We build machine feed axes and want our own AC servo motor for them, with a built-in absolute encoder.
It bolts to existing machines and runs from our existing amplifier.

1. Rating: 1.8 kW; 11.5 N m continuous at 1500 rpm, 28.7 N m peak, 3000 rpm top speed, in air at up to 40 °C.
2. Supply: the amplifier gives three-phase 400 V, 8.4 A continuous and 20 A peak. It also guards the winding against overload.
3. Mounting: 130 mm square flange, 110 h7 pilot 6 mm high, four M8 screws on a 145 mm circle.
4. Shaft end: 24 h6, 40 mm long, tip 58 mm ahead of the mounting face, 8 × 7 × 25 mm key, M5 thread in the end.
5. Shaft loads: 980 N across the tip and 343 N along the shaft, either way. The bearings must last 15,000 hours at 1500 rpm under both.
6. Position: 20 bits within a turn. The turn count must survive power-off, on a 3.6 V cell in the cabinet.
7. Connectors: an MS3102 size 18 four-pin receptacle for power, and our ten-pin encoder receptacle (24 mm square, holes 18.3 mm apart). Both face the same side.
8. Space: at most 190 mm behind the mounting face. The housing stays within the flange's square, except for the connectors and their mounts, which may reach 120 mm from the shaft's axis.
9. Mass: at most 10 kg, so that one fitter can lift it.
10. Coolant: IP67 with the plugs fitted, except where the shaft comes out. Some machines need an oil seal there, and the same motor must accept a standard one.
11. Service: the encoder must come off without opening the motor itself.
12. Volume and cost: 20,000 a year, at a factory cost of no more than 220 euros.

# The design

Lengths count rearward from the mounting face.

**1. What the ratings ask of the iron**

11.5 N m × 157 rad/s is 1.81 kW. Inside a 130 mm flange I can have a stator of 118 mm with a bore of 84 mm. With a stack of 65 mm, the pull on the rotor's surface is 11.5 / (2π × 0.0415² × 0.065) = 16 kPa rated and 41 kPa at peak. Closed servo motors without a fan usually hold up to about 20 kPa continuously, so the rated pull is within reach; the peak is for the test.

A slimmer rotor would have less inertia, but torque goes with diameter squared times length. A 70 mm bore needs 65 × (84/70)² = 94 mm of stack. That adds 29 mm to a motor that is 171 mm long behind the face, and 200 mm breaks the 190 mm limit.

**2. Getting the copper in**

I choose twelve teeth with one coil each, and ten poles. In a distributed winding the coil ends cross each other, and take length and copper that give no torque.

Each coil has 39 turns of 1.12 mm wire, at 8.4 / 0.985 = 8.5 A/mm². Only 0.4 mm is left between neighbouring liners, so no winding needle could pass in a closed ring. The sheets are therefore stamped as twelve segments joined by thin hinges at the rim. The bonded stack is unrolled, wound in neat layers and closed again.

The cost limit decides how the sheets are nested. The rotor's sheet is 78 mm across and comes out of the stator's bore. Cut separately, it would need about 78² / 118² = 44% more strip.

**3. Smooth turning, and magnets that stay on**

Twelve teeth and ten poles cog 60 times a turn, once every 6°. The magnets stand in two rows turned 3° apart, half that period, so the rows largely cancel. One pack turned over makes the second row, so one sheet serves both.

At 3000 rpm a 20.7 g magnet pulls outward with 0.0207 × 314² × 0.0385 = 79 N. Its bond has 22 × 32.2 = 708 mm², so it bears 0.11 MPa. An aramid wrap guards it as well and leaves an air gap of 0.7 mm.

**4. Heat out, and a stator that can't turn**

At 0.5 ohm a phase the copper loses 3 × 8.4² × 0.5 = 106 W cold, and more hot. Epoxy fills the slots and joins the coil ends to an aluminium frame, which is shrunk on with 0.18 mm of grip. At an estimated 95 °C the frame outgrows the steel by 11×10⁻⁶ × 118 × 75 = 0.10 mm, so 0.08 mm remains. Two 5 mm pins lock the stack should the frame overheat.

**5. Three housing pieces**

A die-cast cup with frame and rear bracket in one would save a joint. But 2° of draft over 78.5 mm is 2.7 mm a side, nearly the 3.5 mm wall, and boring it away opens the casting's pores to coolant. So the frame is a 6063-T6 extrusion, bored straight through, between two A380 die castings.

Four M6 screws hold each bracket. At 8 N m each pulls 8000 / (0.2 × 6) = 6.7 kN. A joint then holds 4 × 6700 × 0.15 × 0.06 = 240 N m by friction, against 28.7. The screws stand in the frame's solid fin groups, on a 133 mm circle that leaves at least 2.1 mm of metal round the thread.

**6. Bearings for 980 N at the tip**

The bearing centres lie at 11.5 and 114.5 mm. The front one carries 980 × 172.5 / 103 = 1640 N and the rear one 660 N. Along the shaft the front one takes 343 N plus the 100 N preload.

For a 6206 the equivalent load is 0.56 × 1640 + 1.8 × 443 = 1.72 kN. Its life is (20.3 / 1.72)³ = 1640 million turns, or about 18,000 hours. A 6205 in front, at about 14 kN, would last under 8,000.

The front bearing locates the rotor. Hot aluminium can outgrow its 0.02 mm press fit, so a steel retainer clamps the outer ring. A circlip with tabs holds the inner ring. The rear 6205 slides against a wave washer, and an O-ring in its seat resists creep.

Bending stress in the C45 shaft is highest at the circlip groove, 26.6 mm across: 980 × 61.5 / 1848 = 33 MPa. It reverses every turn, and the groove's notch factor of about 3 makes it 100 MPa, against some 250 that C45 stands. The key's flanks bear 28,700 / 12 / (2.7 × 24.4) = 36 MPa at peak torque.

**7. Reading 20 bits behind a bearing that floats**

A code disc on the shaft with its sensor on the housing is the cheapest encoder. But the rear bearing has 0.02 mm of play in its seat. On a track of 14.5 mm radius that is 1.4 mrad, or 230 counts.

So the encoder has two small bearings of its own, and its sensor stays true to its disc. One screw fixes the hub to the shaft. A spring plate stops the body from turning but lets it follow the shaft along the axis, which the 0.1 mm of heat growth needs. A ring magnet on the hub drives a turn counter on the encoder board, which runs on the backup cell.

**8. Coolant and leads**

O-rings lie in chamfers at both frame ends and under the encoder cover. Flat gaskets seal the receptacles. A seat 45 mm across and 7 deep accepts a 28 × 45 × 7 lip seal.

A ring board links the coils. The phase leads run half way round the rear bracket, so that it can be held off while they are plugged in. A resin wall keeps them off the rotor. No cable crosses to the rotor.

**Making, at 20,000 a year**
- Brackets and encoder cover: die cast in A380, with fits, joints and holes machined. The front bearing seat is bored from the finished pilot.
- Frame: extruded, sawn, bored and tapped. Its end registers are finished after shrinking, true to the stator's bore.
- Sheets: one progressive die with bonding varnish, 130 stator and 130 rotor sheets a motor.
- Shaft: turned, knurled under the core, milled, and ground at the drive end, bearing seats and encoder stub.
- Insulators: moulded in PPS-GF40, the rear ones round their terminal pins.
- Encoder body and hub: turned. Spring plate and retainer: stamped.
- Bought: bearings, magnets, receptacles, code disc, sensor, LED, seals, circlips, screws and key.

**Assembly**
1. Insulate, wind and close the stator; solder on the ring board.
2. Drop it into the hot frame, finish the registers, cast the resin.
3. Press the rotor packs on the shaft; bond, wrap and magnetise the magnets; balance; press on the rear bearing.
4. Press the front bearing into its bracket and fit the retainer. Press the rotor through and fit the circlip.
5. Guide the frame over the rotor and screw it to the front bracket.
6. Plug in the power leads, close the rear bracket.
7. Fit the encoder, plug in its harness, store its zero, close the cover.

For service, four cover screws, the harness plug, one centre screw and two wing screws free the encoder.

**Check against the brief**
1. Rating: to be tested. An estimated 1.5 N m/A gives 12.6 N m at 8.4 A. The estimate at 20 A is 29 N m, hardly above the 28.7 asked. Magnets lose about 0.1% of their field per degree, so it must be worked out again for a hot rotor; if it falls short, the stack must grow. The winding should reach about 125 °C.
2. Supply: to be tested; estimated 280 V at 3000 rpm. There is no temperature sensor, so the winding relies on the amplifier. Whether that can read the encoder isn't shown: the buyer must still name its data protocol and pin order.
3. Mounting: met. 130 mm square, pilot 110 h7 × 6 mm, four 9 mm holes on 145 mm.
4. Shaft end: met. 24 h6 × 40 mm, tip at 58 mm, key 8 × 7 × 25 mm, M5.
5. Shaft loads and life: met by calculation, 100 MPa at the notch against 250, and about 18,000 hours against 15,000.
6. Position: to be tested. The disc is centred to 0.003 mm, which still gives a slow error of 0.003 / 14.5 = 0.2 mrad, some 35 counts, once a turn. The interpolator, turn counter, regulator and RS-485 driver chips aren't in the model yet; they must be chosen and placed, and the count tested on the 3.6 V cell alone.
7. Connectors: met. MS3102 18-10P and the ten-pin one, 24 mm square with holes 18.3 mm apart, both face up.
8. Space: met. 171 mm behind the face against 190, housing behind the flange at most 63.7 mm from the centre planes against 65, power cap 108 mm from the axis against 120.
9. Mass: met, 8.6 kg against 10.
10. IP67: to be tested. The lip seal fits, but its 28 mm land is turned, not ground, so wear there is to be tested too. Turning leaves a fine spiral that can pump oil past the lip, and untreated C45 is soft enough for the lip to wear a groove, so this land must be induction-hardened and plunge-ground before release. The model doesn't have this change yet: its land is still turned and unhardened.
11. Service: met. Those seven screws and one plug leave the rear bracket closed.
12. Volume and cost: not costed. Part prices and assembly time must still be summed against the 220 euros. Die casting, the extruded frame and the nested sheets serve both.

Two more points stay open. The wall round the frame's threads is under the usual half diameter of 3 mm, because the fin group is only 11.4 mm wide. The group must grow, or pull-out tests must show that 2.1 mm carries 6.7 kN. The bearing seats have no steel liners, so they rely on the clamp and the O-ring. If a hot endurance run shows creep, liners must go in.

design.py (build123d, millimetres) builds the pieces and their assembly, and ends with product, the parts list, where each made piece names the folder of its shop programs. Its other words: bodies: what moves as one, the first standing still; joins: how the copies of a body hold; joints: a tree, each at 0 in the pose drawn; cables: drawn only; order: each copy with the way it comes from, and how far; show: about six seconds of the product at work; stands: false if it is held, hung or bolted down; mounted: what a wall, door or bench holds; part_of: the larger machine; in_place: wound, tied or threaded where it sits; carries: the load of its use; yearly: how many are made in a year; spec: the ratings, loads, sizes and flows of such a product; drives: what moves each axis; tools: tool points with their payload. Part 1 of 3:

FILE: design.py
"""AC servo motor: 1.8 kW, 400 V, 11.5 N m at 1500 rpm, 130 mm flange, absolute encoder.

In the motor's own frame z runs rearward along the shaft from the flange face, y is up, and x is to the right as seen from behind.
"""

import functools
import math

from build123d import *


# Shop allowances
STOCK = 0.5  # on cast faces that are machined
SEAT_STOCK = 0.3  # a side, at the tight end of a cast seat
DRAFT = 1.5  # outside faces of the castings
CORE_DRAFT = 2.5  # faces that shrink onto a core
BLEND = 0.8  # at the roots of ribs, pads and bosses
LEAD_IN = 0.5
EDGE_BREAK = 0.3  # on cut edges that a hand meets
SPIGOT_PLAY, COVER_PLAY = 0.02, 0.08  # of the two brackets, which centre the shaft, and of the cover
WALL = 3.5  # of both brackets
PITCH = {2: 0.4, 2.5: 0.45, 3: 0.5, 4: 0.7, 5: 0.8, 6: 1}
CLEARANCE = {2: 2.2, 2.5: 2.9, 3: 3.4, 4: 4.5, 6: 6.4}

# Flange: 130 square with a 110 h7 pilot and four M8 bolts on 145
FLANGE, FLANGE_T, FLANGE_CORNER, FLANGE_EDGE = 130, 12, 22.5, 0.8
FRONT_PARTING = FLANGE_T - FLANGE_EDGE
PILOT_D, PILOT_H = 110, 6
BOLT_CIRCLE, BOLT_HOLE, BOLT_ANGLE = 145, 9, 45
SMALL_HOLE, SMALL_HOLE_ANGLE = 4, 53
DISH_D, DISH_FLOOR = 100, 0.5
HUB_D, HUB_H = 64, 5.5
SEAL_SEAT_D, SEAL_SEAT_END, LIP_D = 45, 1.5, 41  # takes a 28 x 45 x 7 lip seal, which this version comes without
PAD_W, PAD_H, PAD_ANGLE = 12.5, 3, 30
TIE_CIRCLE, TIE_ANGLE, TIE_SCREW, TIE_LENGTH = 133, 30, 6, 25  # the screws that hold both brackets to the frame; set in so that its lugs keep a wall round the tap
POCKET_W, POCKET_DEPTH, POCKET_DRAFT = 13, 7, 4
FRONT_BOSS_D = 70
FLANGE_RIM, RELIEF_FLOOR, RELIEF_NECK, BOLT_BOSS_D, LUG_CORE = 1.6, 6, 2.2, 13.6, (6.4, 7)  # the flange is cored from behind
RIB_T, FRONT_RIB_TOP, FRONT_RIBS = 2.5, 12.5, 6
RETAINER_CIRCLE, RETAINER_ANGLE, RETAINER_SCREW, RETAINER_BOSS_D, RETAINER_THREAD = 71, 90, 4, 8.4, 10.5
RETAINER_T, RETAINER_BORE, RETAINER_EAR_D, RETAINER_SINK_D = 3.42, 53, 11.5, 9  # for ISO 10642 heads
RETAINER_GRIP = 0.17  # the outer ring stands this proud of its boss: 3.5 kN of clamp, and 1 kN on the narrowest bearing

# Frame
FRAME_Z, FRAME_L, BODY_D = 19, 78.5, 125
GROUP_IN, GROUP_OUT, GROUP_TOP = 27, 38.4, 63.5  # each side has two groups of three fins, this far off its centre
FIN_T, GROOVE_DEPTH, FIN_EDGE, BEAD_R = 1.8, 0.8, 0.5, 0.5
GROUP_W, GROUP_AT = GROUP_OUT - GROUP_IN, (GROUP_OUT + GROUP_IN) / 2
SLOT_W = (GROUP_W - 3 * FIN_T) / 2
STATOR_D, FRONT_SPIGOT_D, REAR_SPIGOT_D, EXTRUDED_BORE = 118, 117, 119, 116
SPIGOT_L, SPIGOT_WALL, REAR_REGISTER_L = 4.5, 1.5, 5
STATOR_PIN, STATOR_PIN_AT, STATOR_PIN_SUNK = (5, 6), (48, 71), 0.1  # two dowels under the label key the stack
DOWEL_FIT = 0.02
FRAME_CORD, CRUSH = 1, 1.4  # an O-ring lies in a chamfer of 1.4 times its cord
TIE_THREAD = 18
LABEL_W, LABEL_L, LABEL_Z, LABEL_T = 25, 35, 42, 0.15

# Rear bracket, from its joint face
REAR_Z = FRAME_Z + FRAME_L
RIM_T, LUG_T = 3.5, 9.5
BELL_D, BELL_START, BELL_L = 119, 6.5, 30.5
BELL_FINS, BELL_FIN_T = (36, 30, 24, 18, 12), 2.6
RING_D, RING_END, REGISTER_D, REGISTER_L = 98, 37.5, 90, 4.2
REAR_ROOM_D, ROOM_DRAFT, REAR_BOSS_D, REAR_BOSS_END, SHAFT_HOLE, REAR_RIB_TOP = 115, 2, 59, 9, 22, 19
PEDESTAL, PEDESTAL_TOP, PEDESTAL_DRAFT, POWER_AT = 35, 80.5, 0.7, 19.5
PEDESTAL_FRONT = POWER_AT - PEDESTAL / 2
WELL_D, WELL_FLOOR = 28, 48  # the leads' way up the pedestal
COVER_CIRCLE, COVER_ANGLE, COVER_SCREW, COVER_BOSS_D, COVER_THREAD = 101, 70, 4, 9, 8
EARTH_R, EARTH_ANGLE, EARTH_BOSS_END, EARTH_SCREW, EARTH_HEADING = 39, 115, 21, 4, 215
WING_SPAN, WING_SCREW, WING_BOSS_D, WING_THREAD = 58, 3, 7.5, 7

# Encoder cover, from its joint face
COVER_Z, COVER_L = REAR_Z + RING_END, 36
COVER_D, COVER_WALL, COVER_FLANGE_T, COVER_SPIGOT_L, COVER_CORD = 73, 2.5, 3.5, 3.5, 1.5
SIGNAL_X, SIGNAL_AT, SIGNAL_PAD_TOP, SIGNAL_PAD_W = -16, 24, 36.5, 26
SIGNAL_HOLE, SIGNAL_RIB_W, SIGNAL_RIB_FOOT = 14, 6, 26

# Receptacles: MS3102 shell size 18 with four pins, and a ten-pin shell on the size 10SL hole pattern
POWER_HOLES, POWER_FLANGE_T, POWER_SHELL_D, POWER_SHELL_H = 27, 2.5, 28.6, 20
POWER_BARREL_D, POWER_PIN_D, POWER_PIN_PITCH, POWER_CUP_END = 25, 2.4, 8, 15
SIGNAL_FLANGE, SIGNAL_HOLES, SIGNAL_FLANGE_T, SIGNAL_SHELL_D, SIGNAL_SHELL_H = 24, 18.3, 2, 15, 8.5
SIGNAL_BARREL_D, SIGNAL_PIN_D, SIGNAL_PIN_PITCH, SIGNAL_CUP_END = 13, 0.8, 2.4, 10
GASKET_T, GASKET_GAP = 0.8, 0.65  # free and squeezed
SEMS, SEMS_L, SEMS_THREAD, SEMS_WASHERS = 3, 10, 7.2, 0.4  # the two washers, as a share of the diameter
POWER_CAP_D, POWER_CAP_H, POWER_CAP_CROWN = 31.5, 23, 9
SIGNAL_CAP_D, SIGNAL_CAP_H, SIGNAL_CAP_CROWN = 17, 9.5, 4

# Bearings: bore, outside, width
FRONT_BEARING, FRONT_BEARING_Z = (30, 62, 16), 3.5  # 6206, locating
REAR_BEARING, REAR_BEARING_Z = (25, 52, 15), 107  # 6205, floating
HUB_BEARING = (12, 21, 5)  # 6801
FRONT_BEARING_END = FRONT_BEARING_Z + FRONT_BEARING[2]
FRONT_BOSS_END = FRONT_BEARING_END - RETAINER_GRIP
FRONT_FIT, FLOAT_PLAY, SEAT_OVERSIZE = 0.02, 0.02, 0.01  # N6 bore at the locating ring, G6 at the floating one, k5 shaft seats
WAVE = dict(outside=51.6, bore=43.5, t=0.6, height=2.4)  # 3.9 high when free, 100 N at this height
REAR_SEAT_FLOOR = REAR_BEARING_Z + REAR_BEARING[2] + WAVE["height"] - REAR_Z
CREEP_CORD, CREEP_GROOVE_D, CREEP_GROOVE_W, CREEP_AT = 1.5, 54.5, 2, 14.5  # an O-ring keeps the floating ring from creeping
SHAFT_CLIP = dict(groove=26.6, t=1.5, lug=4.9, back=3.2, hole=2, wide=4, gap=4.2, tabs=4)  # DIN 983 28 x 1.5
HUB_CLIP = dict(groove=11.5, t=1, lug=3.3, back=1.8, hole=1.7, wide=3.4, gap=3.3)  # DIN 471 12 x 1
CLIP_PLAY = 0.1

# Stator: 12 teeth, 4 coils in series a phase, star connected, 0.5 ohm a phase; 1.5 N m an ampere, 29 N m at 20 A, 280 V at 3000 rpm
STACK_Z, SHEET, SHEETS = 26.5, 0.5, 130  # each pack is gauged, and sheets are added or left out until it is within 0.25 of its height
STACK_L = SHEET * SHEETS
STACK_END, STACK_MID = STACK_Z + STACK_L, STACK_Z + STACK_L / 2
SHRINK_FIT = 0.18  # the frame goes on at 180 C, and grips up to 120 C at the least; it runs at 95 C
TEETH, STATOR_BORE, TOOTH_W, SLOT_MOUTH = 12, 84, 10, 3.5
TOOTH_PITCH = 360 / TEETH
SLOT_IN, SLOT_OUT, SLOT_CORNER = 43.3, 53, 0.5  # along a tooth, from the axis
SLOT_END = 53.3  # along a seam, from the axis: the floor bends in there, so that the yoke keeps its depth beside the hinge
HINGE_W, HINGE_HOLE, SEAM, OPENING_D = 0.5, 0.8, 0.02, 1.2  # the segments hang together at the rim, and are unrolled to be wound
HINGE_R = (STATOR_D + SHRINK_FIT - HINGE_HOLE) / 2 - HINGE_W
NOTCH_W, NOTCH_FLOOR = STATOR_PIN[0] + 0.1, 56.2
PEG_R, PEG_D, PEG_L, PEG_HOLE, LUG_L, LUG_PLAY = 54.1, 2, 3, 2.1, 2, 0.05
LINER_T, LINER_BEND, LINER_CUFF, LINER_FLAP = 0.25, 0.25, 2.5, 4.1  # the cuff stands out of the stack at each end
LANE, COIL_PLAY = 0.4, 0.1  # between the two liners of a slot, and inside a liner
SADDLE_R, INSULATOR_H, LEDGE_H, LEDGE_W, INSULATOR_DRAFT = 1.5, 11.6, 9.6, 3.8, 0.6
SADDLE_T = LINER_CUFF + SADDLE_R
CHEEK_W, CHEEK_BORE, BACK_W, BACK_D = 21.5, 84.2, 26, 111.4
WIRE_D, COIL_END = 1.12, 7.2  # 39 turns a coil, laid in layers
PIN_D, PIN_L, PIN_DEPTH, PIN_AT = 1, 8, 3.4, (54.3, 4)
BOARD_T, RING_BOARD_OD, RING_BOARD_ID, PIN_HOLE = 1.6, 112, 68, 1.4
RING_BOARD_TOP = STACK_END + INSULATOR_H + BOARD_T
HEADER, HEADER_R, HEADER_ANGLE, HEADER_PITCH, HEADER_PLUG_H = (16, 7, 7), 43, 285, 5, 11.5  # opposite the pedestal
HEADER_TAIL, HEADER_HOLE = 1.3, 1.6
LEAD_D, LEAD_BEND, LEAD_DIP, EARTH_LOOP, EARTH_LOOP_R = 2.2, 7, 3.2, 42, 50.5  # the leads' way behind the resin wall
LEAD_Z = RING_BOARD_TOP + HEADER_PLUG_H - 2
POTTING_Z, POTTING_BANDS, POTTING_PLAY = (14, 107.5), (24.2, 92.5), 0.5  # its ends, where it leaves the frame's bore, and its gap to the brackets
GUARD_T, GUARD_BORE = 6, 61  # its rear wall closes round the bearing boss

# Rotor: 10 poles, two rows of crowned magnets staggered against cogging
POLES, CORE_FLATS, CORE_BORE, CORE_CORNER, STAGGER = 10, 73, 36, 0.25, 3
CORE_RIB, TAB_W, TAB_H, TAB_PLAY = 0.8, 5, 2, 0.1  # ribs place the magnets, and a tab in the bore clocks the pack
MAGNET_W, MAGNET_T, MAGNET_EDGE, MAGNET_PLAY, MAGNET_BREAK, WRAP_T = 22, 4.5, 2.7, 0.1, 0.3, 0.3  # air gap 0.7
MAGNET_L = STACK_L / 2 - 0.3  # fits the shortest pack
BALANCE_D, BALANCE_T = 78, 1.9  # the rings are the magnets' end stops

# Shaft: 24 h6 end with a DIN 6885 B key and an M5 thread
SHAFT_OUT, END_D, END_L, SHOULDER_D = 58, 24, 40, 28
SEAL_LEAD_L, SEAL_LEAD = 2.5, 0.6
KEY_W, KEY_H, KEY_L, KEY_DEPTH, KEY_BACK = 8, 7, 25, 4, 1.5
KEYWAY_W = KEY_W - 0.03  # DIN 6885 tight seat, P9
END_SCREW, END_THREAD = 5, 12
KNURL_FIT = 0.06  # the knurled seat over the core's bore
STOP_D, STOP_T, NECK_D, TAIL_D = 40, 3, 31, 20
TAIL_END, STUB_D, STUB_L, STUB_PLAY, CENTRE_SCREW, CENTRE_THREAD = 129, 8, 8, 0.02, 4, 10.5
RUNOUT_W, RUNOUT_DEPTH = 1.6, 0.2  # run-out for the grinding wheel
FILM_T, FILM_L, FILM_STRETCH = 0.15, 39, 0.02
BAND_T, BAND_W, BAND_Z = 1, 3.5, -45

# Encoder, from the front of its body
ENCODER_Z = 132
ENCODER_D, ENCODER_L, ENCODER_NOSE_D, ENCODER_NOSE_L, ENCODER_ROOM_D = 48, 18.5, 23.4, 8, 36
ENCODER_LIP_D, ENCODER_LIP_T = 19.2, 1
ENCODER_SEAT_D = HUB_BEARING[1] + 0.03  # the outer rings are bonded, since warm aluminium would let a press fit go
SPACER_BORE, SPACER_T = 18.5, 2  # between the outer rings
ENCODER_FLOOR = ENCODER_LIP_T + 2 * HUB_BEARING[2] + SPACER_T
HUB_WAVE = dict(outside=15.6, bore=12.8, t=0.2, height=0.9)  # 1.9 high when free: it preloads the pair with 20 N
HUB_SLIP = 0.02  # the front inner ring slides on its journal
HUB_COLLAR_D, HUB_COLLAR_T, HUB_FLANGE_D, HUB_SPIGOT_D, HUB_RECESS_D = 14, 1, 20, 10, 7.5
DISC_D, DISC_T, DISC_Z, TRACK_R = 33.2, 1, 16, 14.5  # the sensor's own disc: 1024 lines and two vernier tracks
DISC_PLAY, GLUE_PLAY = 0.2, 0.04  # the disc is centred on its tracks under a microscope, to 0.003, before its glue is cured
TURN_MAGNET_D, TURN_MAGNET_T = 16, 1
SENSOR = (5, 5, 0.9)  # QFN32 with a window, 0.6 off the disc
LAMP_D, LAMP_FLANGE_D, LAMP_FLANGE_T, LAMP_CAN_H, LAMP_H = 4.7, 5.4, 0.3, 4.6, 6.2  # TO-46 can with a collimating lens
BOARD_CIRCLE, BOARD_SCREW, BOARD_THREAD, BOARD_BORE = 43, 2, 5.5, 9
BOARD_PIN, BOARD_PIN_ANGLES, BOARD_PIN_HOLE = (2.5, 6), (60, 180), 2.55  # two dowels set the sensor over the tracks
PLATE_T, PLATE_D, PLATE_BORE, PLATE_CIRCLE, PLATE_SCREW, PLATE_THREAD = 0.3, 44.6, 35.6, 40, 2.5, 4.5
RELIEF_DEPTH, RELIEF_W, RELIEF_R, RELIEF_ANGLE = 0.8, 9.525, 20.5, 67  # the body touches the plate only at its two screws
WING_W, WING_STEP, WING_TIP, WING_BEND, WING_CORNER = 12, 23.8, 33, 1.2, 2
SOCKET, SOCKET_Y, SOCKET_PITCH, SOCKET_WAYS, PLUG_H = (12, 4.25, 4), -10, 1.25, 7, 7.3  # JST GH
HARNESS_BEND, HARNESS_RISE = 9, (6, 4)  # the harness lies in two layers under the cover
LAMP_LEGS, LAMP_PADS_AT, LAMP_PAD_HOLE = 2.54, (-9.5, -5), 0.8

ON_AXIS = (Align.CENTER, Align.CENTER, Align.MIN)


def lean(depth, angle):
    """What a face gives way over a depth, at that draft."""
    return depth * math.tan(math.radians(angle))


def polar(radius, angle):
    return radius * math.cos(math.radians(angle)), radius * math.sin(math.radians(angle))


def turned(corner, angle):
    """A corner (u, v), or (u, v, radius), turned about the axis."""
    u, v, *radius = corner
    return (*polar(math.hypot(u, v), angle + math.degrees(math.atan2(v, u))), *radius)


def circle_of(diameter, count, first):
    return [polar(diameter / 2, first + 360 * k / count) for k in range(count)]


def square_of(pitch, x=0, y=0):
    return [(x + i * pitch / 2, y + j * pitch / 2) for i, j in ((1, 1), (-1, 1), (-1, -1), (1, -1))]


def outline(corners, plane=Plane.XY):
    """A sketch through corners (u, v), or (u, v, radius) where they are rounded."""
    with BuildSketch(plane) as sketch:
        Polygon(*[corner[:2] for corner in corners], align=None)
        for u, v, radius in (corner for corner in corners if len(corner) == 3):
            fillet(sketch.vertices().sort_by_distance((u, v, 0))[0], radius)
    return sketch.sketch


def half_section(corners):
    """A sketch through corners (r, z), to be revolved about z."""
    return outline(corners, Plane.XZ)


def drill_depth(size, thread):
    """A blind hole is drilled this deep for that length of thread."""
    return thread + 2.5 * PITCH[size]


@functools.cache
def tapped_hole(size, thread):
    """A blind tapped hole that runs down from z = 0 and ends in the drill's point."""
    core, depth = (size - PITCH[size]) / 2, drill_depth(size, thread)
    with BuildPart() as hole:
        revolve(half_section([(0, 0), (size / 2, 0), (size / 2, -thread), (core, -thread), (core, -depth), (0, -depth - lean(core, 20))]), Axis.Z)
    return hole.part


@functools.cache
def broken_mouth(diameter):
    """What a countersink takes off the edge of a hole that runs down from z = 0."""
    with BuildPart() as mouth:
        Cone(diameter / 2 - EDGE_BREAK, diameter / 2 + EDGE_BREAK, 2 * EDGE_BREAK, align=(Align.CENTER, Align.CENTER, Align.MAX))
    return mouth.part


@functools.cache
def cored_lead(drill, depth):
    """What a tapered pin of the die leaves for a drill to follow, down from z = 0."""
    mouth, draft = drill / 2 - 0.15, 10 / math.sqrt(depth)
    with BuildPart() as lead:
        Cone(mouth - lean(depth, draft), mouth, depth, align=(Align.CENTER, Align.CENTER, Align.MAX))
    return lead.part


def facing_front(z):
    return Plane((0, 0, z), x_dir=(1, 0, 0), z_dir=(0, 0, -1))


def facing_up(x, y, z):
    return Plane((x, y, z), x_dir=(1, 0, 0), z_dir=(0, 1, 0))


def lugs(sides, grow=0.0):
    """The ends of the fin groups: side -1 takes the screws, side 1 is slotted."""
    with BuildSketch() as sketch:
        with PolarLocations(0, 4):
            with Locations(*[(side * GROUP_AT, GROUP_TOP + grow) for side in sides]):
                RectangleRounded(GROUP_W + 2 * grow, 2 * GROUP_W, FIN_EDGE + grow, align=(Align.CENTER, Align.MAX))
        Circle(STATOR_D / 2, mode=Mode.SUBTRACT)
    return sketch.sketch


BOLT_HOLES = circle_of(BOLT_CIRCLE, 4, BOLT_ANGLE)
SMALL_HOLES = circle_of(BOLT_CIRCLE, 4, SMALL_HOLE_ANGLE)
TIE_HOLES = circle_of(TIE_CIRCLE, 4, TIE_ANGLE)
RETAINER_HOLES = circle_of(RETAINER_CIRCLE, 3, RETAINER_ANGLE)
COVER_HOLES = circle_of(COVER_CIRCLE, 4, COVER_ANGLE)
WING_HOLES = circle_of(WING_SPAN, 2, 0)
BOARD_HOLES = circle_of(BOARD_CIRCLE, 3, 0)
BOARD_PINS = [polar(BOARD_CIRCLE / 2, angle) for angle in BOARD_PIN_ANGLES]
PLATE_HOLES = circle_of(PLATE_CIRCLE, 2, 90)
EARTH_HOLE = polar(EARTH_R, EARTH_ANGLE)
LAMP_AT = (0, -TRACK_R)


# ---------------------------------------------------------------- housing


def screw_pockets(wall=0.0):
    with BuildSketch() as sketch:
        with PolarLocations(0, 4):
            with Locations((TIE_HOLES[0][0] + POCKET_W / 2, TIE_HOLES[0][1])):
                SlotCenterToCenter(POCKET_W, POCKET_W + 2 * wall)
    return sketch.sketch


def flange_reliefs(grow):
    """What lies between the flange's rim, the collar, the lugs and the bosses"""
    inset = FLANGE_RIM + RELIEF_NECK / 2
    with BuildSketch() as spines:
        RectangleRounded(FLANGE - 2 * inset, FLANGE - 2 * inset, FLANGE_CORNER - inset)
        Circle((BODY_D + RELIEF_NECK) / 2 + grow, mode=Mode.SUBTRACT)
        add(lugs((-1, 1), grow + RELIEF_NECK / 2), mode=Mode.SUBTRACT)
        add(screw_pockets(inset), mode=Mode.SUBTRACT)
        for holes, boss in ((BOLT_HOLES, BOLT_BOSS_D), (SMALL_HOLES, 2 * SMALL_HOLE)):
            with Locations(*holes):
                Circle((boss + RELIEF_NECK) / 2, mode=Mode.SUBTRACT)
    return [Face(spine.outer_wire().offset_2d(RELIEF_NECK / 2)) for spine in spines.faces() if spine.area > 1]


@functools.cache
def front_casting():
    """The front bracket as it leaves the die, which parts where the flange's back edge begins to round."""
    pilot, dish, hub, spigot = PILOT_D / 2 + SEAT_STOCK, DISH_D / 2, HUB_D / 2, FRONT_SPIGOT_D / 2
    seal, seat, boss = SEAL_SEAT_D / 2 - SEAT_STOCK, FRONT_BEARING[1] / 2 - SEAT_STOCK, FRONT_BOSS_D / 2
    collar, nose, boss_top, floor = FRAME_Z + STOCK, FRAME_Z + SPIGOT_L + STOCK, FRONT_BOSS_END + STOCK, DISH_FLOOR + WALL
    collar_grow = lean(collar - FLANGE_T, DRAFT)
    with BuildPart() as casting:
        with BuildSketch(Plane.XY.offset(FRONT_PARTING)) as flange:
            RectangleRounded(FLANGE, FLANGE, FLANGE_CORNER)
        extrude(amount=-FRONT_PARTING - STOCK, taper=DRAFT)
        extrude(flange.sketch, amount=FLANGE_EDGE, taper=CORE_DRAFT)
        fillet(casting.edges().group_by(Axis.Z)[-1], FLANGE_EDGE)
        revolve(half_section([  # pilot, collar and spigot
            (0, -PILOT_H), (pilot, -PILOT_H), (pilot + lean(PILOT_H, CORE_DRAFT), -STOCK), (BODY_D / 2 + collar_grow, FLANGE_T),
            (BODY_D / 2, collar), (spigot + STOCK, collar, 0.6), (spigot + SEAT_STOCK, nose), (0, nose)]), Axis.Z)
        for lug in lugs((-1, 1), collar_grow).faces():
            extrude(Pos(0, 0, FLANGE_T) * lug, amount=collar - FLANGE_T, dir=(0, 0, 1), taper=DRAFT)
        revolve(half_section([  # the dish, the hub and its cored seal seat
            (0, -PILOT_H), (dish, -PILOT_H), (dish - lean(PILOT_H, 5), DISH_FLOOR, 1.5), (hub + lean(HUB_H, 5), DISH_FLOOR, 1.5), (hub, -HUB_H, 0.6),
            (seal, -HUB_H), (seal - lean(HUB_H, 4), SEAL_SEAT_END - STOCK, 0.8), (0, SEAL_SEAT_END - STOCK)]), Axis.Z, mode=Mode.SUBTRACT)
        revolve(half_section([  # room for the coil ends, and the cored bearing seat
            (0, nose), (spigot - SPIGOT_WALL, nose), (spigot - SPIGOT_WALL - lean(nose - floor, CORE_DRAFT), floor, 2),
            (boss + lean(boss_top - floor, CORE_DRAFT), floor, 2), (boss, boss_top), (seat, boss_top),
            (seat - lean(FRONT_BEARING[2], CORE_DRAFT), FRONT_BEARING_Z + STOCK, 0.8), (LIP_D / 2 - SEAT_STOCK, FRONT_BEARING_Z + STOCK),
            (LIP_D / 2 - STOCK, SEAL_SEAT_END - STOCK), (0, SEAL_SEAT_END - STOCK)]), Axis.Z, mode=Mode.SUBTRACT)
        with BuildSketch(Plane.XY.offset(DISH_FLOOR)):  # pads in the dish
            with PolarLocations((hub + dish) / 2 - 1, 3, PAD_ANGLE):
                Rectangle(dish - hub + 6, PAD_W + 1)
        extrude(amount=-PAD_H, taper=8)
        fillet(casting.edges(Select.NEW), BLEND)
        with BuildSketch(Plane.XY.offset(floor)):  # ribs
            with PolarLocations((boss + spigot) / 2 - 1.5, FRONT_RIBS, PAD_ANGLE):
                Rectangle(spigot - boss, RIB_T + 1)
        extrude(amount=FRONT_RIB_TOP - floor, taper=3)
        fillet(casting.edges(Select.NEW), BLEND)
        with Locations(*[(x, y, floor - 1) for x, y in RETAINER_HOLES]):  # bosses for the retainer
            Cone(RETAINER_BOSS_D / 2 + lean(boss_top - floor, DRAFT), RETAINER_BOSS_D / 2, boss_top - floor + 1, align=ON_AXIS)
        fillet(casting.edges(Select.NEW), BLEND)
        with BuildSketch(Plane.XY.offset(-STOCK)):  # screw pockets, open to the edge
            add(screw_pockets())
        extrude(amount=POCKET_DEPTH + STOCK, taper=POCKET_DRAFT, mode=Mode.SUBTRACT)
        with BuildSketch(Plane.XY.offset(FLANGE_T)):
            add(flange_reliefs(collar_grow + 0.2))
        extrude(amount=RELIEF_FLOOR - FLANGE_T, taper=4, mode=Mode.SUBTRACT)
        with BuildSketch(Plane.XY.offset(collar)):  # cores in the lugs that take no screw
            with PolarLocations(0, 4):
                with Locations((GROUP_AT, GROUP_TOP - WALL)):
                    RectangleRounded(*LUG_CORE, 2, align=(Align.CENTER, Align.MAX))
        extrude(amount=RELIEF_FLOOR - collar, taper=CORE_DRAFT + 0.2, mode=Mode.SUBTRACT)
        with Locations(*[(x, y, collar) for x, y in TIE_HOLES]):
            add(cored_lead(CLEARANCE[TIE_SCREW], collar - POCKET_DEPTH), mode=Mode.SUBTRACT)
        for holes, drill, depth in ((BOLT_HOLES, BOLT_HOLE, FLANGE_T + STOCK), (SMALL_HOLES, SMALL_HOLE - PITCH[SMALL_HOLE], 8)):
            with Locations(*[Location((x, y, -STOCK), (180, 0, 0)) for x, y in holes]):
                add(cored_lead(drill, depth), mode=Mode.SUBTRACT)
    return casting.part


def spigot_cut(diameter, face, length, way):
    """Corners (r, z) of what the lathe takes off a joint face and its spigot, which points that way along z."""
    r, tip, far = diameter / 2, face + way * length, face + way * 2 * length
    inner = r - 5
    return [(FLANGE, face), (r, face), (r, tip - way * LEAD_IN), (r - LEAD_IN, tip), (inner, tip), (inner, far), (FLANGE, far)]


def make_front_bracket():
    pilot, seal, seat = PILOT_D / 2, SEAL_SEAT_D / 2, (FRONT_BEARING[1] - FRONT_FIT) / 2
    with BuildPart() as bracket:
        add(front_casting())
        revolve(half_section([  # mounting face and pilot
            (FLANGE, 0), (pilot, 0), (pilot, LEAD_IN - PILOT_H), (pilot - 2 * LEAD_IN, -PILOT_H - LEAD_IN), (FLANGE, -PILOT_H - LEAD_IN)]), Axis.Z, mode=Mode.SUBTRACT)
        revolve(half_section(spigot_cut(FRONT_SPIGOT_D - SPIGOT_PLAY, FRAME_Z, SPIGOT_L, 1)), Axis.Z, mode=Mode.SUBTRACT)
        revolve(half_section([  # seal seat, lip, bearing seat and the retainer's face
            (0, -HUB_H), (seal + LEAD_IN, -HUB_H), (seal, LEAD_IN - HUB_H), (seal, SEAL_SEAT_END), (LIP_D / 2, SEAL_SEAT_END),
            (LIP_D / 2, FRONT_BEARING_Z), (seat, FRONT_BEARING_Z), (seat, FRONT_BOSS_END - LEAD_IN), (seat + LEAD_IN, FRONT_BOSS_END),
            (DISH_D / 2, FRONT_BOSS_END), (DISH_D / 2, STACK_Z), (0, STACK_Z)]), Axis.Z, mode=Mode.SUBTRACT)
        for holes, diameter in ((BOLT_HOLES, BOLT_HOLE), (SMALL_HOLES, SMALL_HOLE), (TIE_HOLES, CLEARANCE[TIE_SCREW])):
            with Locations(*holes):
                Hole(diameter / 2)
        chamfer(bracket.faces().filter_by(Plane.XY).filter_by_position(Axis.Z, -0.01, 0.01)[0].outer_wire().edges(), EDGE_BREAK)
        for holes, diameter in ((BOLT_HOLES, BOLT_HOLE), (SMALL_HOLES, SMALL_HOLE)):
            with Locations(*[Location((x, y, z), (way, 0, 0)) for x, y in holes for way, z in ((180, 0), (0, FLANGE_T))]):
                add(broken_mouth(diameter), mode=Mode.SUBTRACT)
        with Locations(*[(x, y, FRONT_BOSS_END) for x, y in RETAINER_HOLES]):
            add(tapped_hole(RETAINER_SCREW, RETAINER_THREAD), mode=Mode.SUBTRACT)
    return bracket.part


@functools.cache
def frame_profile():
    """The extruded section: on each side one slotted fin group, and one solid group for the screws, with a bead in each of its grooves."""
    with BuildSketch() as profile:
        Circle(BODY_D / 2)
        add(lugs((-1, 1)))
        with PolarLocations(0, 4):
            for off in (-(SLOT_W + FIN_T) / 2, (SLOT_W + FIN_T) / 2):
                root = math.sqrt((BODY_D / 2) ** 2 - (GROUP_AT + off - SLOT_W / 2) ** 2)
                with Locations((GROUP_AT + off, root)):
                    RectangleRounded(SLOT_W, 2 * GROUP_W, SLOT_W / 2 - 0.3, align=(Align.CENTER, Align.MIN), mode=Mode.SUBTRACT)
                with Locations((off - GROUP_AT, GROUP_TOP - GROOVE_DEPTH)):
                    RectangleRounded(SLOT_W, GROUP_W, FIN_EDGE, align=(Align.CENTER, Align.MIN), mode=Mode.SUBTRACT)
                    Circle(BEAD_R)
        fillet([v for v in profile.vertices() if abs(math.hypot(v.X, v.Y) - BODY_D / 2) < 0.01], 1)
        Circle(EXTRUDED_BORE / 2, mode=Mode.SUBTRACT)
    return profile.sketch


def make_frame():
    front, seat, rear, crush = FRONT_SPIGOT_D / 2, STATOR_D / 2, REAR_SPIGOT_D / 2, CRUSH * FRAME_CORD
    stop, mouth = STACK_Z - FRAME_Z, FRAME_L - REAR_REGISTER_L
    with BuildPart() as frame:
        extrude(frame_profile(), amount=FRAME_L)
        revolve(half_section([  # a register at each end, and between them the stack's seat with its stop
            (0, 0), (front + crush, 0), (front, crush), (front, stop), (seat, stop), (seat, mouth - LEAD_IN), (rear, mouth),
            (rear, FRAME_L - crush), (rear + crush, FRAME_L), (0, FRAME_L)]), Axis.Z, mode=Mode.SUBTRACT)
        with Locations(*[facing_up(0, BODY_D / 2, z - FRAME_Z) for z in STATOR_PIN_AT]):
            Hole((STATOR_PIN[0] - DOWEL_FIT) / 2, STATOR_PIN[1])
        for way, z in ((180, 0), (0, FRAME_L)):
            with Locations(*[Location((x, y, z), (way, 0, 0)) for x, y in TIE_HOLES]):
                add(tapped_hole(TIE_SCREW, TIE_THREAD), mode=Mode.SUBTRACT)
    return frame.part


def pedestal_well():
    """The room that the die's slide leaves in the pedestal."""
    depth = PEDESTAL_TOP + 2 - WELL_FLOOR
    with BuildPart() as well:
        with Locations(facing_up(0, WELL_FLOOR, POWER_AT)):
            Cone(WELL_D / 2 - lean(depth, 2), WELL_D / 2, depth, align=ON_AXIS)
    return well.part


@functools.cache
def rear_casting():
    """The rear bracket as it leaves the die, which parts at the front of the pedestal."""
    body, bell, ring, spigot, room = BODY_D / 2, BELL_D / 2, RING_D / 2, REAR_SPIGOT_D / 2, REAR_ROOM_D / 2
    seat, boss, register = REAR_BEARING[1] / 2 - SEAT_STOCK, REAR_BOSS_D / 2, REGISTER_D / 2 - SEAT_STOCK
    nose, floor, ring_top = -SPIGOT_L - STOCK, BELL_L - WALL, RING_END + STOCK
    with BuildPart() as casting:
        revolve(half_section([  # spigot, rim, bell and the ring for the cover
            (0, nose), (spigot + SEAT_STOCK, nose), (spigot + STOCK, -STOCK, 0.6), (body, -STOCK), (body, RIM_T), (bell, BELL_START, 2),
            (bell - lean(BELL_L - BELL_START, DRAFT), BELL_L, 1.5), (ring + lean(ring_top - BELL_L, CORE_DRAFT), BELL_L, 1), (ring, ring_top), (0, ring_top)]), Axis.Z)
        for side, top in ((-1, LUG_T), (1, RIM_T)):  # lugs, drafted both ways from the parting
            for lug in (Pos(0, 0, PEDESTAL_FRONT) * lugs((side,))).faces():
                extrude(lug, amount=PEDESTAL_FRONT + STOCK, dir=(0, 0, -1), taper=DRAFT)
                extrude(lug, amount=top - PEDESTAL_FRONT, dir=(0, 0, 1), taper=DRAFT)
        with BuildSketch(Plane.XY.offset(RIM_T)):  # fins, behind the slotted groups
            for turn in (0, 90, 180, 270):
                for off in BELL_FINS if turn else BELL_FINS[:3]:
                    with Locations(Rot(0, 0, turn) * Pos(off, math.sqrt((body - 0.1) ** 2 - (off + 0.6) ** 2))):
                        RectangleRounded(BELL_FIN_T, 10, 1.1, align=(Align.CENTER, Align.MAX))
        extrude(amount=BELL_L - RIM_T, taper=1)
        with BuildSketch(Plane.XY.offset(PEDESTAL_FRONT)):
            top = PEDESTAL_TOP + SEAT_STOCK + lean(PEDESTAL, PEDESTAL_DRAFT)
            with Locations((0, top)):
                Rectangle(PEDESTAL + 0.4, top - register + 2, align=(Align.CENTER, Align.MAX))
        extrude(amount=PEDESTAL, taper=PEDESTAL_DRAFT)
        fillet(casting.edges(Select.NEW), BLEND)
        with BuildSketch(Plane.XY.offset(BELL_L)):  # bosses for the cover
            with Locations(*COVER_HOLES):
                Circle(COVER_BOSS_D / 2 + lean(ring_top - BELL_L, CORE_DRAFT))
        extrude(amount=ring_top - BELL_L, taper=CORE_DRAFT)
        revolve(half_section([  # room for the coil ends and the board, and the cored bearing seat
            (0, nose), (room, nose), (room - lean(floor - nose, ROOM_DRAFT), floor, 2),
            (boss + lean(floor - REAR_BOSS_END, CORE_DRAFT), floor, 2), (boss, REAR_BOSS_END, 0.8), (seat, REAR_BOSS_END),
            (seat - lean(REAR_SEAT_FLOOR - REAR_BOSS_END, CORE_DRAFT), REAR_SEAT_FLOOR - STOCK, 0.8), (SHAFT_HOLE / 2 + 0.4, REAR_SEAT_FLOOR - STOCK),
            (SHAFT_HOLE / 2, BELL_L), (register - lean(ring_top - BELL_L, 4), BELL_L, 1), (register, ring_top), (0, ring_top)]), Axis.Z, mode=Mode.SUBTRACT)
        with BuildSketch(Plane.XY.offset(floor)):  # ribs
            with PolarLocations((boss + room) / 2 - 0.25, 4, COVER_ANGLE):
                Rectangle(room - boss + 1.5, RIB_T + 1)
        extrude(amount=REAR_RIB_TOP - floor, taper=3)
        fillet(casting.edges(Select.NEW), BLEND)
        with BuildSketch(Plane.XY.offset(floor)):  # backing for the cover's screws
            with Locations(*COVER_HOLES):
                Circle(COVER_BOSS_D / 2 - 0.5)
        extrude(amount=-WALL, taper=5)
        with BuildSketch(Plane.XY.offset(floor)):  # earth boss
            with Locations(EARTH_HOLE):
                Circle(COVER_BOSS_D / 2 + 0.5)
        extrude(amount=EARTH_BOSS_END - STOCK - floor, taper=4)
        with BuildSketch(Plane.XY.offset(BELL_L)):  # bosses for the encoder's wings
            with Locations(*WING_HOLES):
                Circle(WING_BOSS_D / 2 + lean(ring_top - BELL_L, 4))
        extrude(amount=ring_top - BELL_L, taper=4)
        with BuildSketch(Plane.XY.offset(BELL_L)):  # and their ribs
            with PolarLocations((WING_SPAN / 2 + ring) / 2 - 1, 2):
                Rectangle(ring - WING_SPAN / 2 - 2, RIB_T + 0.5)
        extrude(amount=2.5, taper=5)
        add(pedestal_well(), mode=Mode.SUBTRACT)
        with Locations(*[(x, y, ring_top) for x, y in COVER_HOLES]):
            add(cored_lead(COVER_SCREW - PITCH[COVER_SCREW], COVER_THREAD - 1), mode=Mode.SUBTRACT)
        with Locations(*[(x, y, LUG_T) for x, y in TIE_HOLES]):
            add(cored_lead(CLEARANCE[TIE_SCREW], LUG_T - PEDESTAL_FRONT - STOCK), mode=Mode.SUBTRACT)
    return casting.part


def make_rear_bracket():
    seat, register, crush = (REAR_BEARING[1] + FLOAT_PLAY) / 2, REGISTER_D / 2, CRUSH * COVER_CORD
    with BuildPart() as bracket:
        add(rear_casting())
        revolve(half_section(spigot_cut(REAR_SPIGOT_D - SPIGOT_PLAY, 0, SPIGOT_L, -1)), Axis.Z, mode=Mode.SUBTRACT)
        revolve(half_section([  # bearing seat
            (0, REAR_BOSS_END), (seat + LEAD_IN, REAR_BOSS_END), (seat, REAR_BOSS_END + LEAD_IN), (seat, REAR_SEAT_FLOOR), (0, REAR_SEAT_FLOOR)]), Axis.Z, mode=Mode.SUBTRACT)
        with Locations((0, 0, CREEP_AT)):  # groove for its O-ring
            Cylinder(CREEP_GROOVE_D / 2, CREEP_GROOVE_W, mode=Mode.SUBTRACT)
        revolve(half_section([  # the cover's face and register
            (0, RING_END), (register - 2, RING_END), (register - 2, RING_END - REGISTER_L), (register, RING_END - REGISTER_L), (register, RING_END - crush),
            (register + crush, RING_END), (BODY_D / 2, RING_END), (BODY_D / 2, RING_END + 2), (0, RING_END + 2)]), Axis.Z, mode=Mode.SUBTRACT)
        with Locations(facing_up(0, PEDESTAL_TOP, POWER_AT)):  # the receptacle's seat
            Box(2 * PEDESTAL, 2 * PEDESTAL, 2, align=ON_AXIS, mode=Mode.SUBTRACT)
            with Locations(*square_of(POWER_HOLES)):
                add(tapped_hole(SEMS, SEMS_THREAD), mode=Mode.SUBTRACT)
        with Locations(*TIE_HOLES):
            Hole(CLEARANCE[TIE_SCREW] / 2)
        with Locations(Location((*EARTH_HOLE, EARTH_BOSS_END), (180, 0, 0))):  # spot-faced to bare metal
            Cylinder(COVER_BOSS_D / 2 + 1, 2, align=ON_AXIS, mode=Mode.SUBTRACT)
            Hole(EARTH_SCREW / 2)
        for holes, size, thread in ((COVER_HOLES, COVER_SCREW, COVER_THREAD), (WING_HOLES, WING_SCREW, WING_THREAD)):
            with Locations(*[(x, y, RING_END) for x, y in holes]):
                add(tapped_hole(size, thread), mode=Mode.SUBTRACT)
    return bracket.part


@functools.cache
def cover_casting():
    """The encoder cover as it leaves the die, which parts at its joint face."""
    ring, cup, spigot = RING_D / 2, COVER_D / 2, REGISTER_D / 2
    nose, ceiling, pad_top = -COVER_SPIGOT_L - STOCK, COVER_L - COVER_WALL, SIGNAL_PAD_TOP + SEAT_STOCK + lean(COVER_L, 1)
    with BuildPart() as casting:
        revolve(half_section([
            (0, nose), (spigot + SEAT_STOCK, nose), (spigot + STOCK, -STOCK, 0.6), (ring, -STOCK), (ring - lean(COVER_FLANGE_T, 3), COVER_FLANGE_T, 0.8),
            (cup, COVER_FLANGE_T, 1.5), (cup - lean(COVER_L, 1), COVER_L, 3.5), (0, COVER_L)]), Axis.Z)
        with BuildSketch(Plane.XY.offset(-STOCK)):  # ears
            with PolarLocations(COVER_CIRCLE / 2 - 1, 4, COVER_ANGLE):
                SlotCenterToCenter(2, COVER_BOSS_D + 0.2)
        extrude(amount=COVER_FLANGE_T + STOCK, taper=3)
        fillet(casting.edges(Select.NEW), BLEND)
        with BuildSketch(Plane.XY.offset(COVER_FLANGE_T)):  # pad for the receptacle
            with Locations((SIGNAL_X, pad_top)):
                RectangleRounded(SIGNAL_PAD_W + 0.6, pad_top - 8, 1.2, align=(Align.CENTER, Align.MAX))
        extrude(amount=COVER_L - COVER_FLANGE_T, taper=1)
        fillet(casting.edges(Select.NEW), BLEND)
        revolve(half_section([  # the inside
            (0, nose), (spigot - 3, nose), (spigot - 3.3, 0, 1), (cup - COVER_WALL, 0, 1.5), (cup - COVER_WALL - lean(ceiling, 1.7), ceiling, 1.5), (0, ceiling)]), Axis.Z, mode=Mode.SUBTRACT)
        with BuildSketch(Plane.XY.offset(ceiling)):  # rib for the receptacle's inner screws
            with Locations((SIGNAL_X + SIGNAL_HOLES / 2, SIGNAL_RIB_FOOT - 0.8)):
                RectangleRounded(SIGNAL_RIB_W + 1, 9.5, 2.5, align=(Align.CENTER, Align.MIN))
        extrude(amount=SIGNAL_AT - SIGNAL_FLANGE / 2 - 1 - ceiling, taper=2)
        with BuildSketch():  # channel for its barrel
            with Locations((SIGNAL_X - 0.5, SIGNAL_PAD_TOP - COVER_WALL)):
                RectangleRounded(SIGNAL_HOLE - 1.5, 16, 2.5, align=(Align.CENTER, Align.MAX))
        extrude(amount=ceiling, taper=1.7, mode=Mode.SUBTRACT)
    return casting.part


def make_encoder_cover():
    with BuildPart() as cover:
        add(cover_casting())
        revolve(half_section(spigot_cut(REGISTER_D - COVER_PLAY, 0, COVER_SPIGOT_L, -1)), Axis.Z, mode=Mode.SUBTRACT)
        with Locations(*COVER_HOLES):
            Hole(CLEARANCE[COVER_SCREW] / 2)
        with Locations(facing_up(SIGNAL_X, SIGNAL_PAD_TOP, SIGNAL_AT)):
            Box(2 * SIGNAL_PAD_W, SIGNAL_FLANGE + 4, 2, align=ON_AXIS, mode=Mode.SUBTRACT)
            Hole(SIGNAL_HOLE / 2, SIGNAL_CUP_END + 2)
            with Locations(*square_of(SIGNAL_HOLES)):
                add(tapped_hole(SEMS, SEMS_THREAD), mode=Mode.SUBTRACT)
    return cover.part


def retainer_outline():
    with BuildSketch() as sketch:
        Circle(FRONT_BOSS_D / 2)
        with Locations(*RETAINER_HOLES):
            Circle(RETAINER_EAR_D / 2)
        fillet([v for v in sketch.vertices() if abs(math.hypot(v.X, v.Y) - FRONT_BOSS_D / 2) < 0.01 and abs(v.Y) > 0.01], 4)
    return sketch.sketch


def make_bearing_retainer():
    """Clamps the front bearing's outer ring"""
    with BuildPart() as retainer:
        extrude(retainer_outline(), amount=RETAINER_T)
        Hole(RETAINER_BORE / 2)
        with Locations(*[(x, y, RETAINER_T) for x, y in RETAINER_HOLES]):
            CounterSinkHole(CLEARANCE[RETAINER_SCREW] / 2, RETAINER_SINK_D / 2, counter_sink_angle=90)
    return retainer.part


# ---------------------------------------------------------------- stator


def off_lane(u, gap):
    """The place (u, v) beside the tooth on x that lies a gap short of the middle of the slot."""
    return u, lean(u, TOOTH_PITCH / 2) - gap / math.cos(math.radians(TOOTH_PITCH / 2))


def along_lane(radius, gap):
    """The place (u, v) that lies so far out along the middle of that slot, and a gap short of it."""
    return turned((radius, -gap), TOOTH_PITCH / 2)


def floor_knee(inset):
    """Where the slot's floor turns from square to the tooth to square to the seam, that far off the iron."""
    u, (cos, sin) = SLOT_OUT - inset, polar(1, TOOTH_PITCH / 2)
    return u, (SLOT_END - inset - u * cos) / sin


def slot_corners():
    """The slot between the tooth on x and the next one; its mouth runs on into the bore."""
    side = [off_lane(STATOR_BORE / 2 - 3, SLOT_MOUTH / 2), off_lane(SLOT_IN, SLOT_MOUTH / 2),
            (SLOT_IN, TOOTH_W / 2, SLOT_CORNER), (SLOT_OUT, TOOTH_W / 2, SLOT_CORNER), floor_knee(0)]
    return [*side, *[turned((u, -v, *radius), TOOTH_PITCH) for u, v, *radius in side[::-1]]]


OPENING = polar(HINGE_R + HINGE_HOLE / 2, TOOTH_PITCH / 2)  # it takes hardly more of the yoke than a hinge does, or the motor would cog
HINGES = circle_of(2 * HINGE_R, TEETH, TOOTH_PITCH / 2)[1:]


def notch_corners():
    return [(-NOTCH_W / 2, NOTCH_FLOOR, CORE_CORNER), (NOTCH_W / 2, NOTCH_FLOOR, CORE_CORNER), (NOTCH_W / 2, STATOR_D / 2 + 1), (-NOTCH_W / 2, STATOR_D / 2 + 1)]

def make_stator_lamination():
    """Twelve segments, sheared apart but for a hinge at the rim; the first seam ends in a notch instead, so that the ring opens."""
    with BuildPart() as lamination:
        with BuildSketch():
            Circle((STATOR_D + SHRINK_FIT) / 2)
            Circle(STATOR_BORE / 2, mode=Mode.SUBTRACT)
            with PolarLocations(0, TEETH):
                add(outline(slot_corners()), mode=Mode.SUBTRACT)
            with PolarLocations(PEG_R, TEETH):
                Circle(PEG_HOLE / 2, mode=Mode.SUBTRACT)
            with PolarLocations(HINGE_R, TEETH, TOOTH_PITCH / 2):
                Rectangle(HINGE_R - SLOT_OUT, SEAM, align=(Align.MAX, Align.CENTER), mode=Mode.SUBTRACT)
            for holes, diameter in ((HINGES, HINGE_HOLE), ([OPENING], OPENING_D)):
                with Locations(*holes):
                    Circle(diameter / 2, mode=Mode.SUBTRACT)
            add(outline(notch_corners()), mode=Mode.SUBTRACT)
        extrude(amount=SHEET)
    return lamination.part


def liner_corners(inset):
    """Round one coil side, that far inside the liner's back: from the tip of the inner flap to the tip of the outer one."""
    inner, outer, flank, gap = SLOT_IN + inset, SLOT_OUT - inset, TOOTH_W / 2 + inset, LANE / 2 + inset
    bend, (reach, _), (_, slant) = LINER_BEND + LINER_T - inset, polar(LINER_FLAP, TOOTH_PITCH / 2), polar(inset, TOOTH_PITCH / 2)
    folds = [off_lane(inner, gap), (inner, flank), (outer, flank), floor_knee(inset), along_lane(SLOT_END - inset, gap)]
    return [off_lane(SLOT_IN + reach + slant, gap), *[(*fold, bend) for fold in folds], along_lane(SLOT_END - LINER_FLAP, gap)]


def make_slot_liner():
    """Film that wraps one coil side all round, and laps the end insulators; its two flaps are closed after winding."""
    with BuildPart() as liner:
        extrude(outline(liner_corners(0) + liner_corners(LINER_T)[::-1]), amount=STACK_L / 2 + LINER_CUFF, both=True)
    return liner.part


def inner_cheek():
    with BuildSketch() as sketch:
        with Locations((SLOT_IN, 0)):
            Rectangle(SLOT_MOUTH, CHEEK_W, align=(Align.MAX, Align.CENTER))
        Circle(CHEEK_BORE / 2, mode=Mode.SUBTRACT)
    return sketch.sketch


def make_end_insulator(draft=INSULATOR_DRAFT):
    """A saddle on the end of a tooth, with two cheeks for the coil. A peg in the yoke and a lug each side of the tooth's tip hold it square."""
    tip = [off_lane(u, SLOT_MOUTH / 2 - LUG_PLAY) for u in (STATOR_BORE / 2 - 3, SLOT_OUT)]
    with BuildPart() as insulator:
        with BuildSketch(Plane.YZ.offset(SLOT_IN - 0.5)) as saddle:
            Rectangle(TOOTH_W, SADDLE_T, align=(Align.CENTER, Align.MIN))
            fillet(saddle.vertices().group_by(Axis.Y)[-1], SADDLE_R)
        extrude(amount=SLOT_OUT - SLOT_IN + 1)
        extrude(inner_cheek(), amount=INSULATOR_H, dir=(0, 0, 1), taper=draft)
        with BuildSketch():  # back cheek
            with Locations((SLOT_OUT, 0)):
                Rectangle(BACK_W, BACK_W, align=(Align.MIN, Align.CENTER))
            Circle(BACK_D / 2, mode=Mode.INTERSECT)
        extrude(amount=INSULATOR_H, taper=draft)
        with BuildSketch():  # lugs
            add(inner_cheek())
            add(outline([(u, -v) for u, v in tip] + tip[::-1]), mode=Mode.SUBTRACT)
        extrude(amount=-LUG_L)
        with Locations((PEG_R, 0, -PEG_L)):
            Cone(PEG_D / 2 - 0.1, PEG_D / 2, PEG_L, align=ON_AXIS)
    return insulator.part


PIN_FEET = [(PIN_AT[0], side * PIN_AT[1], LEDGE_H - PIN_DEPTH) for side in (-1, 1)]


def make_terminal_insulator(draft=INSULATOR_DRAFT):
    """The rear end insulator: it is moulded round the coil's two pins, and its cheeks carry the board."""
    with BuildPart() as insulator:
        add(make_end_insulator(draft))
        with Locations(*[(x, y, LEDGE_H) for x, y, z in PIN_FEET]):  # ledges for the wire's ends
            Box(LEDGE_W, LEDGE_W, INSULATOR_H, align=ON_AXIS, mode=Mode.SUBTRACT)
        with Locations(*PIN_FEET):
            add(make_terminal_pin(), mode=Mode.SUBTRACT)
    return insulator.part


@functools.cache
def coil_outside():
    """The wedge that a coil fills, and the wire's two ends, which are wrapped round the pins."""
    inset = LINER_T + COIL_PLAY
    with BuildPart() as coil:
        for u, side in (off_lane(SLOT_IN + inset, LANE / 2 + inset), along_lane(SLOT_END - inset, LANE / 2 + inset), floor_knee(inset)):
            with BuildSketch(Plane.YZ.offset(u)):
                RectangleRounded(2 * side, STACK_L + 2 * (SADDLE_T + COIL_END), side - TOOTH_W / 2 + SADDLE_R)
        loft(ruled=True)
        with BuildSketch(Plane.XY.offset(STACK_L / 2 + LEDGE_H)):
            with Locations(*[(x, y) for x, y, z in PIN_FEET]):
                Circle(PIN_D / 2 + WIRE_D)
                Rectangle(4, WIRE_D, align=(Align.MAX, Align.CENTER))
        extrude(amount=WIRE_D)
    return coil.part


def make_coil():
    """39 turns on one tooth, laid in layers while the ring lies open."""
    with BuildPart() as coil:
        add(coil_outside())
        with BuildSketch(Plane.YZ.offset(SLOT_IN)):
            RectangleRounded(TOOTH_W + 2 * (LINER_T + COIL_PLAY), STACK_L + 2 * SADDLE_T, SADDLE_R)
        extrude(amount=SLOT_OUT - SLOT_IN, mode=Mode.SUBTRACT)
        with Locations(*[(x, y) for x, y, z in PIN_FEET]):
            Hole(PIN_D / 2 + 0.02)
    return coil.part


def make_terminal_pin():
    with BuildPart() as pin:
        Cylinder(PIN_D / 2, PIN_L, align=ON_AXIS)
        chamfer(pin.edges().filter_by(GeomType.CIRCLE), 0.15)
    return pin.part


PIN_R, PIN_TURN = math.hypot(*PIN_AT), math.degrees(math.atan2(PIN_AT[1], PIN_AT[0]))
PIN_HOLES = [polar(PIN_R, TOOTH_PITCH * k + side * PIN_TURN) for k in range(TEETH) for side in (-1, 1)]
HEADER_WAYS = [HEADER_R + k * HEADER_PITCH for k in (1, 0, -1)]  # radii of U, V and W
HEADER_HOLES = [polar(radius, HEADER_ANGLE) for radius in HEADER_WAYS]


def make_connection_board():
    """Links four coils to each phase, and the phases to the star point."""
    with BuildPart() as board:
        with BuildSketch():
            Circle(RING_BOARD_OD / 2)
            Circle(RING_BOARD_ID / 2, mode=Mode.SUBTRACT)
            with Locations(*PIN_HOLES):
                Circle(PIN_HOLE / 2, mode=Mode.SUBTRACT)
            with Locations(*HEADER_HOLES):
                Circle(HEADER_HOLE / 2, mode=Mode.SUBTRACT)
        extrude(amount=BOARD_T)
    return board.part


def wound_tooth():
    """The room that one tooth's liners, insulators, coil and pins take."""
    sides = [off_lane(SLOT_IN, LANE / 2), along_lane(SLOT_END, LANE / 2), floor_knee(0)]
    with BuildPart() as tooth:
        extrude(outline([(u, -v) for u, v in sides] + sides[::-1]), amount=STACK_L / 2 + LINER_CUFF, both=True)
        with Locations(Location((0, 0, -STACK_L / 2), (180, 0, 0))):
            add(make_end_insulator(draft=0))
        with Locations((0, 0, STACK_L / 2)):
            add(make_terminal_insulator(draft=0))
            with Locations(*PIN_FEET):
                Cylinder(PIN_D / 2, PIN_L, align=ON_AXIS)
        add(coil_outside())
    return tooth.part


def make_potting():
    """Cast under vacuum in the frame, round a mandrel and between two mould caps that seal in the registers. It fills the slots and the
    pins' notch, joins the coil ends to the frame's bore, and its rear wall shuts the leads off from the rotor."""
    (front, rear), (front_band, rear_band), bore = POTTING_Z, POTTING_BANDS, STATOR_BORE / 2
    front_nose, rear_nose = FRONT_SPIGOT_D / 2 - SPIGOT_WALL - POTTING_PLAY, REAR_ROOM_D / 2 - POTTING_PLAY
    with BuildPart() as potting:
        revolve(half_section([
            (bore, front), (front_nose - lean(front_band - front, CORE_DRAFT), front), (front_nose, front_band),
            (FRONT_SPIGOT_D / 2, front_band), (FRONT_SPIGOT_D / 2, STACK_Z), (bore, STACK_Z)]), Axis.Z)
        revolve(half_section([
            (bore, STACK_END), (STATOR_D / 2, STACK_END), (STATOR_D / 2, rear_band), (rear_nose, rear_band), (rear_nose - lean(rear - rear_band, ROOM_DRAFT), rear),
            (GUARD_BORE / 2, rear), (GUARD_BORE / 2, rear - GUARD_T), (bore, rear - GUARD_T)]), Axis.Z)
        with BuildSketch(Plane.XY.offset(STACK_Z)):
            with PolarLocations(0, TEETH):
                add(outline(slot_corners()))
            add(outline(notch_corners()))
            with Locations(OPENING):
                Circle(OPENING_D / 2)
            Circle(STATOR_D / 2, mode=Mode.INTERSECT)
            Circle(bore, mode=Mode.SUBTRACT)
        extrude(amount=STACK_L)
        with Locations((0, 0, STACK_MID)), PolarLocations(0, TEETH):
            add(wound_tooth(), mode=Mode.SUBTRACT)
        with Locations((0, 0, RING_BOARD_TOP - BOARD_T)):
            add(plain_ring(RING_BOARD_OD, RING_BOARD_ID, BOARD_T), mode=Mode.SUBTRACT)
        with Locations((0, 0, RING_BOARD_TOP)), PolarLocations(HEADER_R, 1, HEADER_ANGLE):
            Box(*HEADER, align=ON_AXIS, mode=Mode.SUBTRACT)
        with Locations(*[facing_up(0, BODY_D / 2, z) for z in STATOR_PIN_AT]):
            Hole(NOTCH_W / 2 + 0.05, STATOR_PIN[1] + STATOR_PIN_SUNK)
    return potting.part


# ---------------------------------------------------------------- rotor

CORE_SEAT_START, STOP_Z = STACK_Z - BALANCE_T - 0.6, STACK_END + BALANCE_T
GROUND_SEATS = [  # diameter, from, to
    (END_D, -SHAFT_OUT, END_L - SHAFT_OUT),
    (FRONT_BEARING[0] + SEAT_OVERSIZE, FRONT_BEARING_Z, FRONT_BEARING_END),
    (REAR_BEARING[0] + SEAT_OVERSIZE, REAR_BEARING_Z, REAR_BEARING_Z + REAR_BEARING[2] + 1),
    (STUB_D - STUB_PLAY, TAIL_END, TAIL_END + STUB_L),
]


def shaft_corners(stock=0.0):
    """The shaft's outline (r, z) from the tip to the stop collar, and from there to the stub; stock is left on the ground seats."""
    (end, tip, shoulder), (front, front_from, front_to), (rear, rear_from, rear_to), (stub, _, stub_end) = [(d / 2 + stock, a, b) for d, a, b in GROUND_SEATS]
    core, c = (CORE_BORE + KNURL_FIT) / 2, LEAD_IN
    drive_end = [
        (end - stock - 1, tip), (end, tip + 1 + stock), (end, shoulder), (SHOULDER_D / 2 - SEAL_LEAD, shoulder), (SHOULDER_D / 2, shoulder + SEAL_LEAD_L),
        (SHOULDER_D / 2, front_from), (front - stock - c, front_from), (front, front_from + c + stock), (front, front_to),
        (core - c, front_to), (core, CORE_SEAT_START), (core, STOP_Z), (STOP_D / 2 - c, STOP_Z), (STOP_D / 2, STOP_Z + c)]
    encoder_end = [
        (STOP_D / 2, STOP_Z + STOP_T - c), (STOP_D / 2 - c, STOP_Z + STOP_T), (NECK_D / 2, STOP_Z + STOP_T), (NECK_D / 2, rear_from - c), (NECK_D / 2 - c, rear_from),
        (rear, rear_from), (rear, rear_to - c - stock), (rear - stock - c, rear_to), (TAIL_D / 2, rear_to), (TAIL_D / 2, TAIL_END - c), (TAIL_D / 2 - c, TAIL_END),
        (stub, TAIL_END), (stub, stub_end - c - stock), (stub - stock - c, stub_end)]
    return drive_end, encoder_end


SHAFT_GROOVES = [  # floor diameter, from, to
    (END_D - 2 * RUNOUT_DEPTH, END_L - SHAFT_OUT - RUNOUT_W, END_L - SHAFT_OUT),
    (SHAFT_CLIP["groove"], FRONT_BEARING_Z - SHAFT_CLIP["t"] - CLIP_PLAY, FRONT_BEARING_Z),
    (FRONT_BEARING[0] - 2 * RUNOUT_DEPTH, FRONT_BEARING_END - RUNOUT_W, FRONT_BEARING_END),
    (REAR_BEARING[0] - 2 * RUNOUT_DEPTH, REAR_BEARING_Z, REAR_BEARING_Z + RUNOUT_W),
    (STUB_D - 2 * RUNOUT_DEPTH, TAIL_END, TAIL_END + RUNOUT_W),
]
KEYWAY_END = KEY_BACK + KEY_L - SHAFT_OUT  # centre of its round end
TAB_SLOT_W, TAB_SLOT_FLOOR = TAB_W + TAB_PLAY, CORE_BORE / 2 - TAB_H - 2 * TAB_PLAY
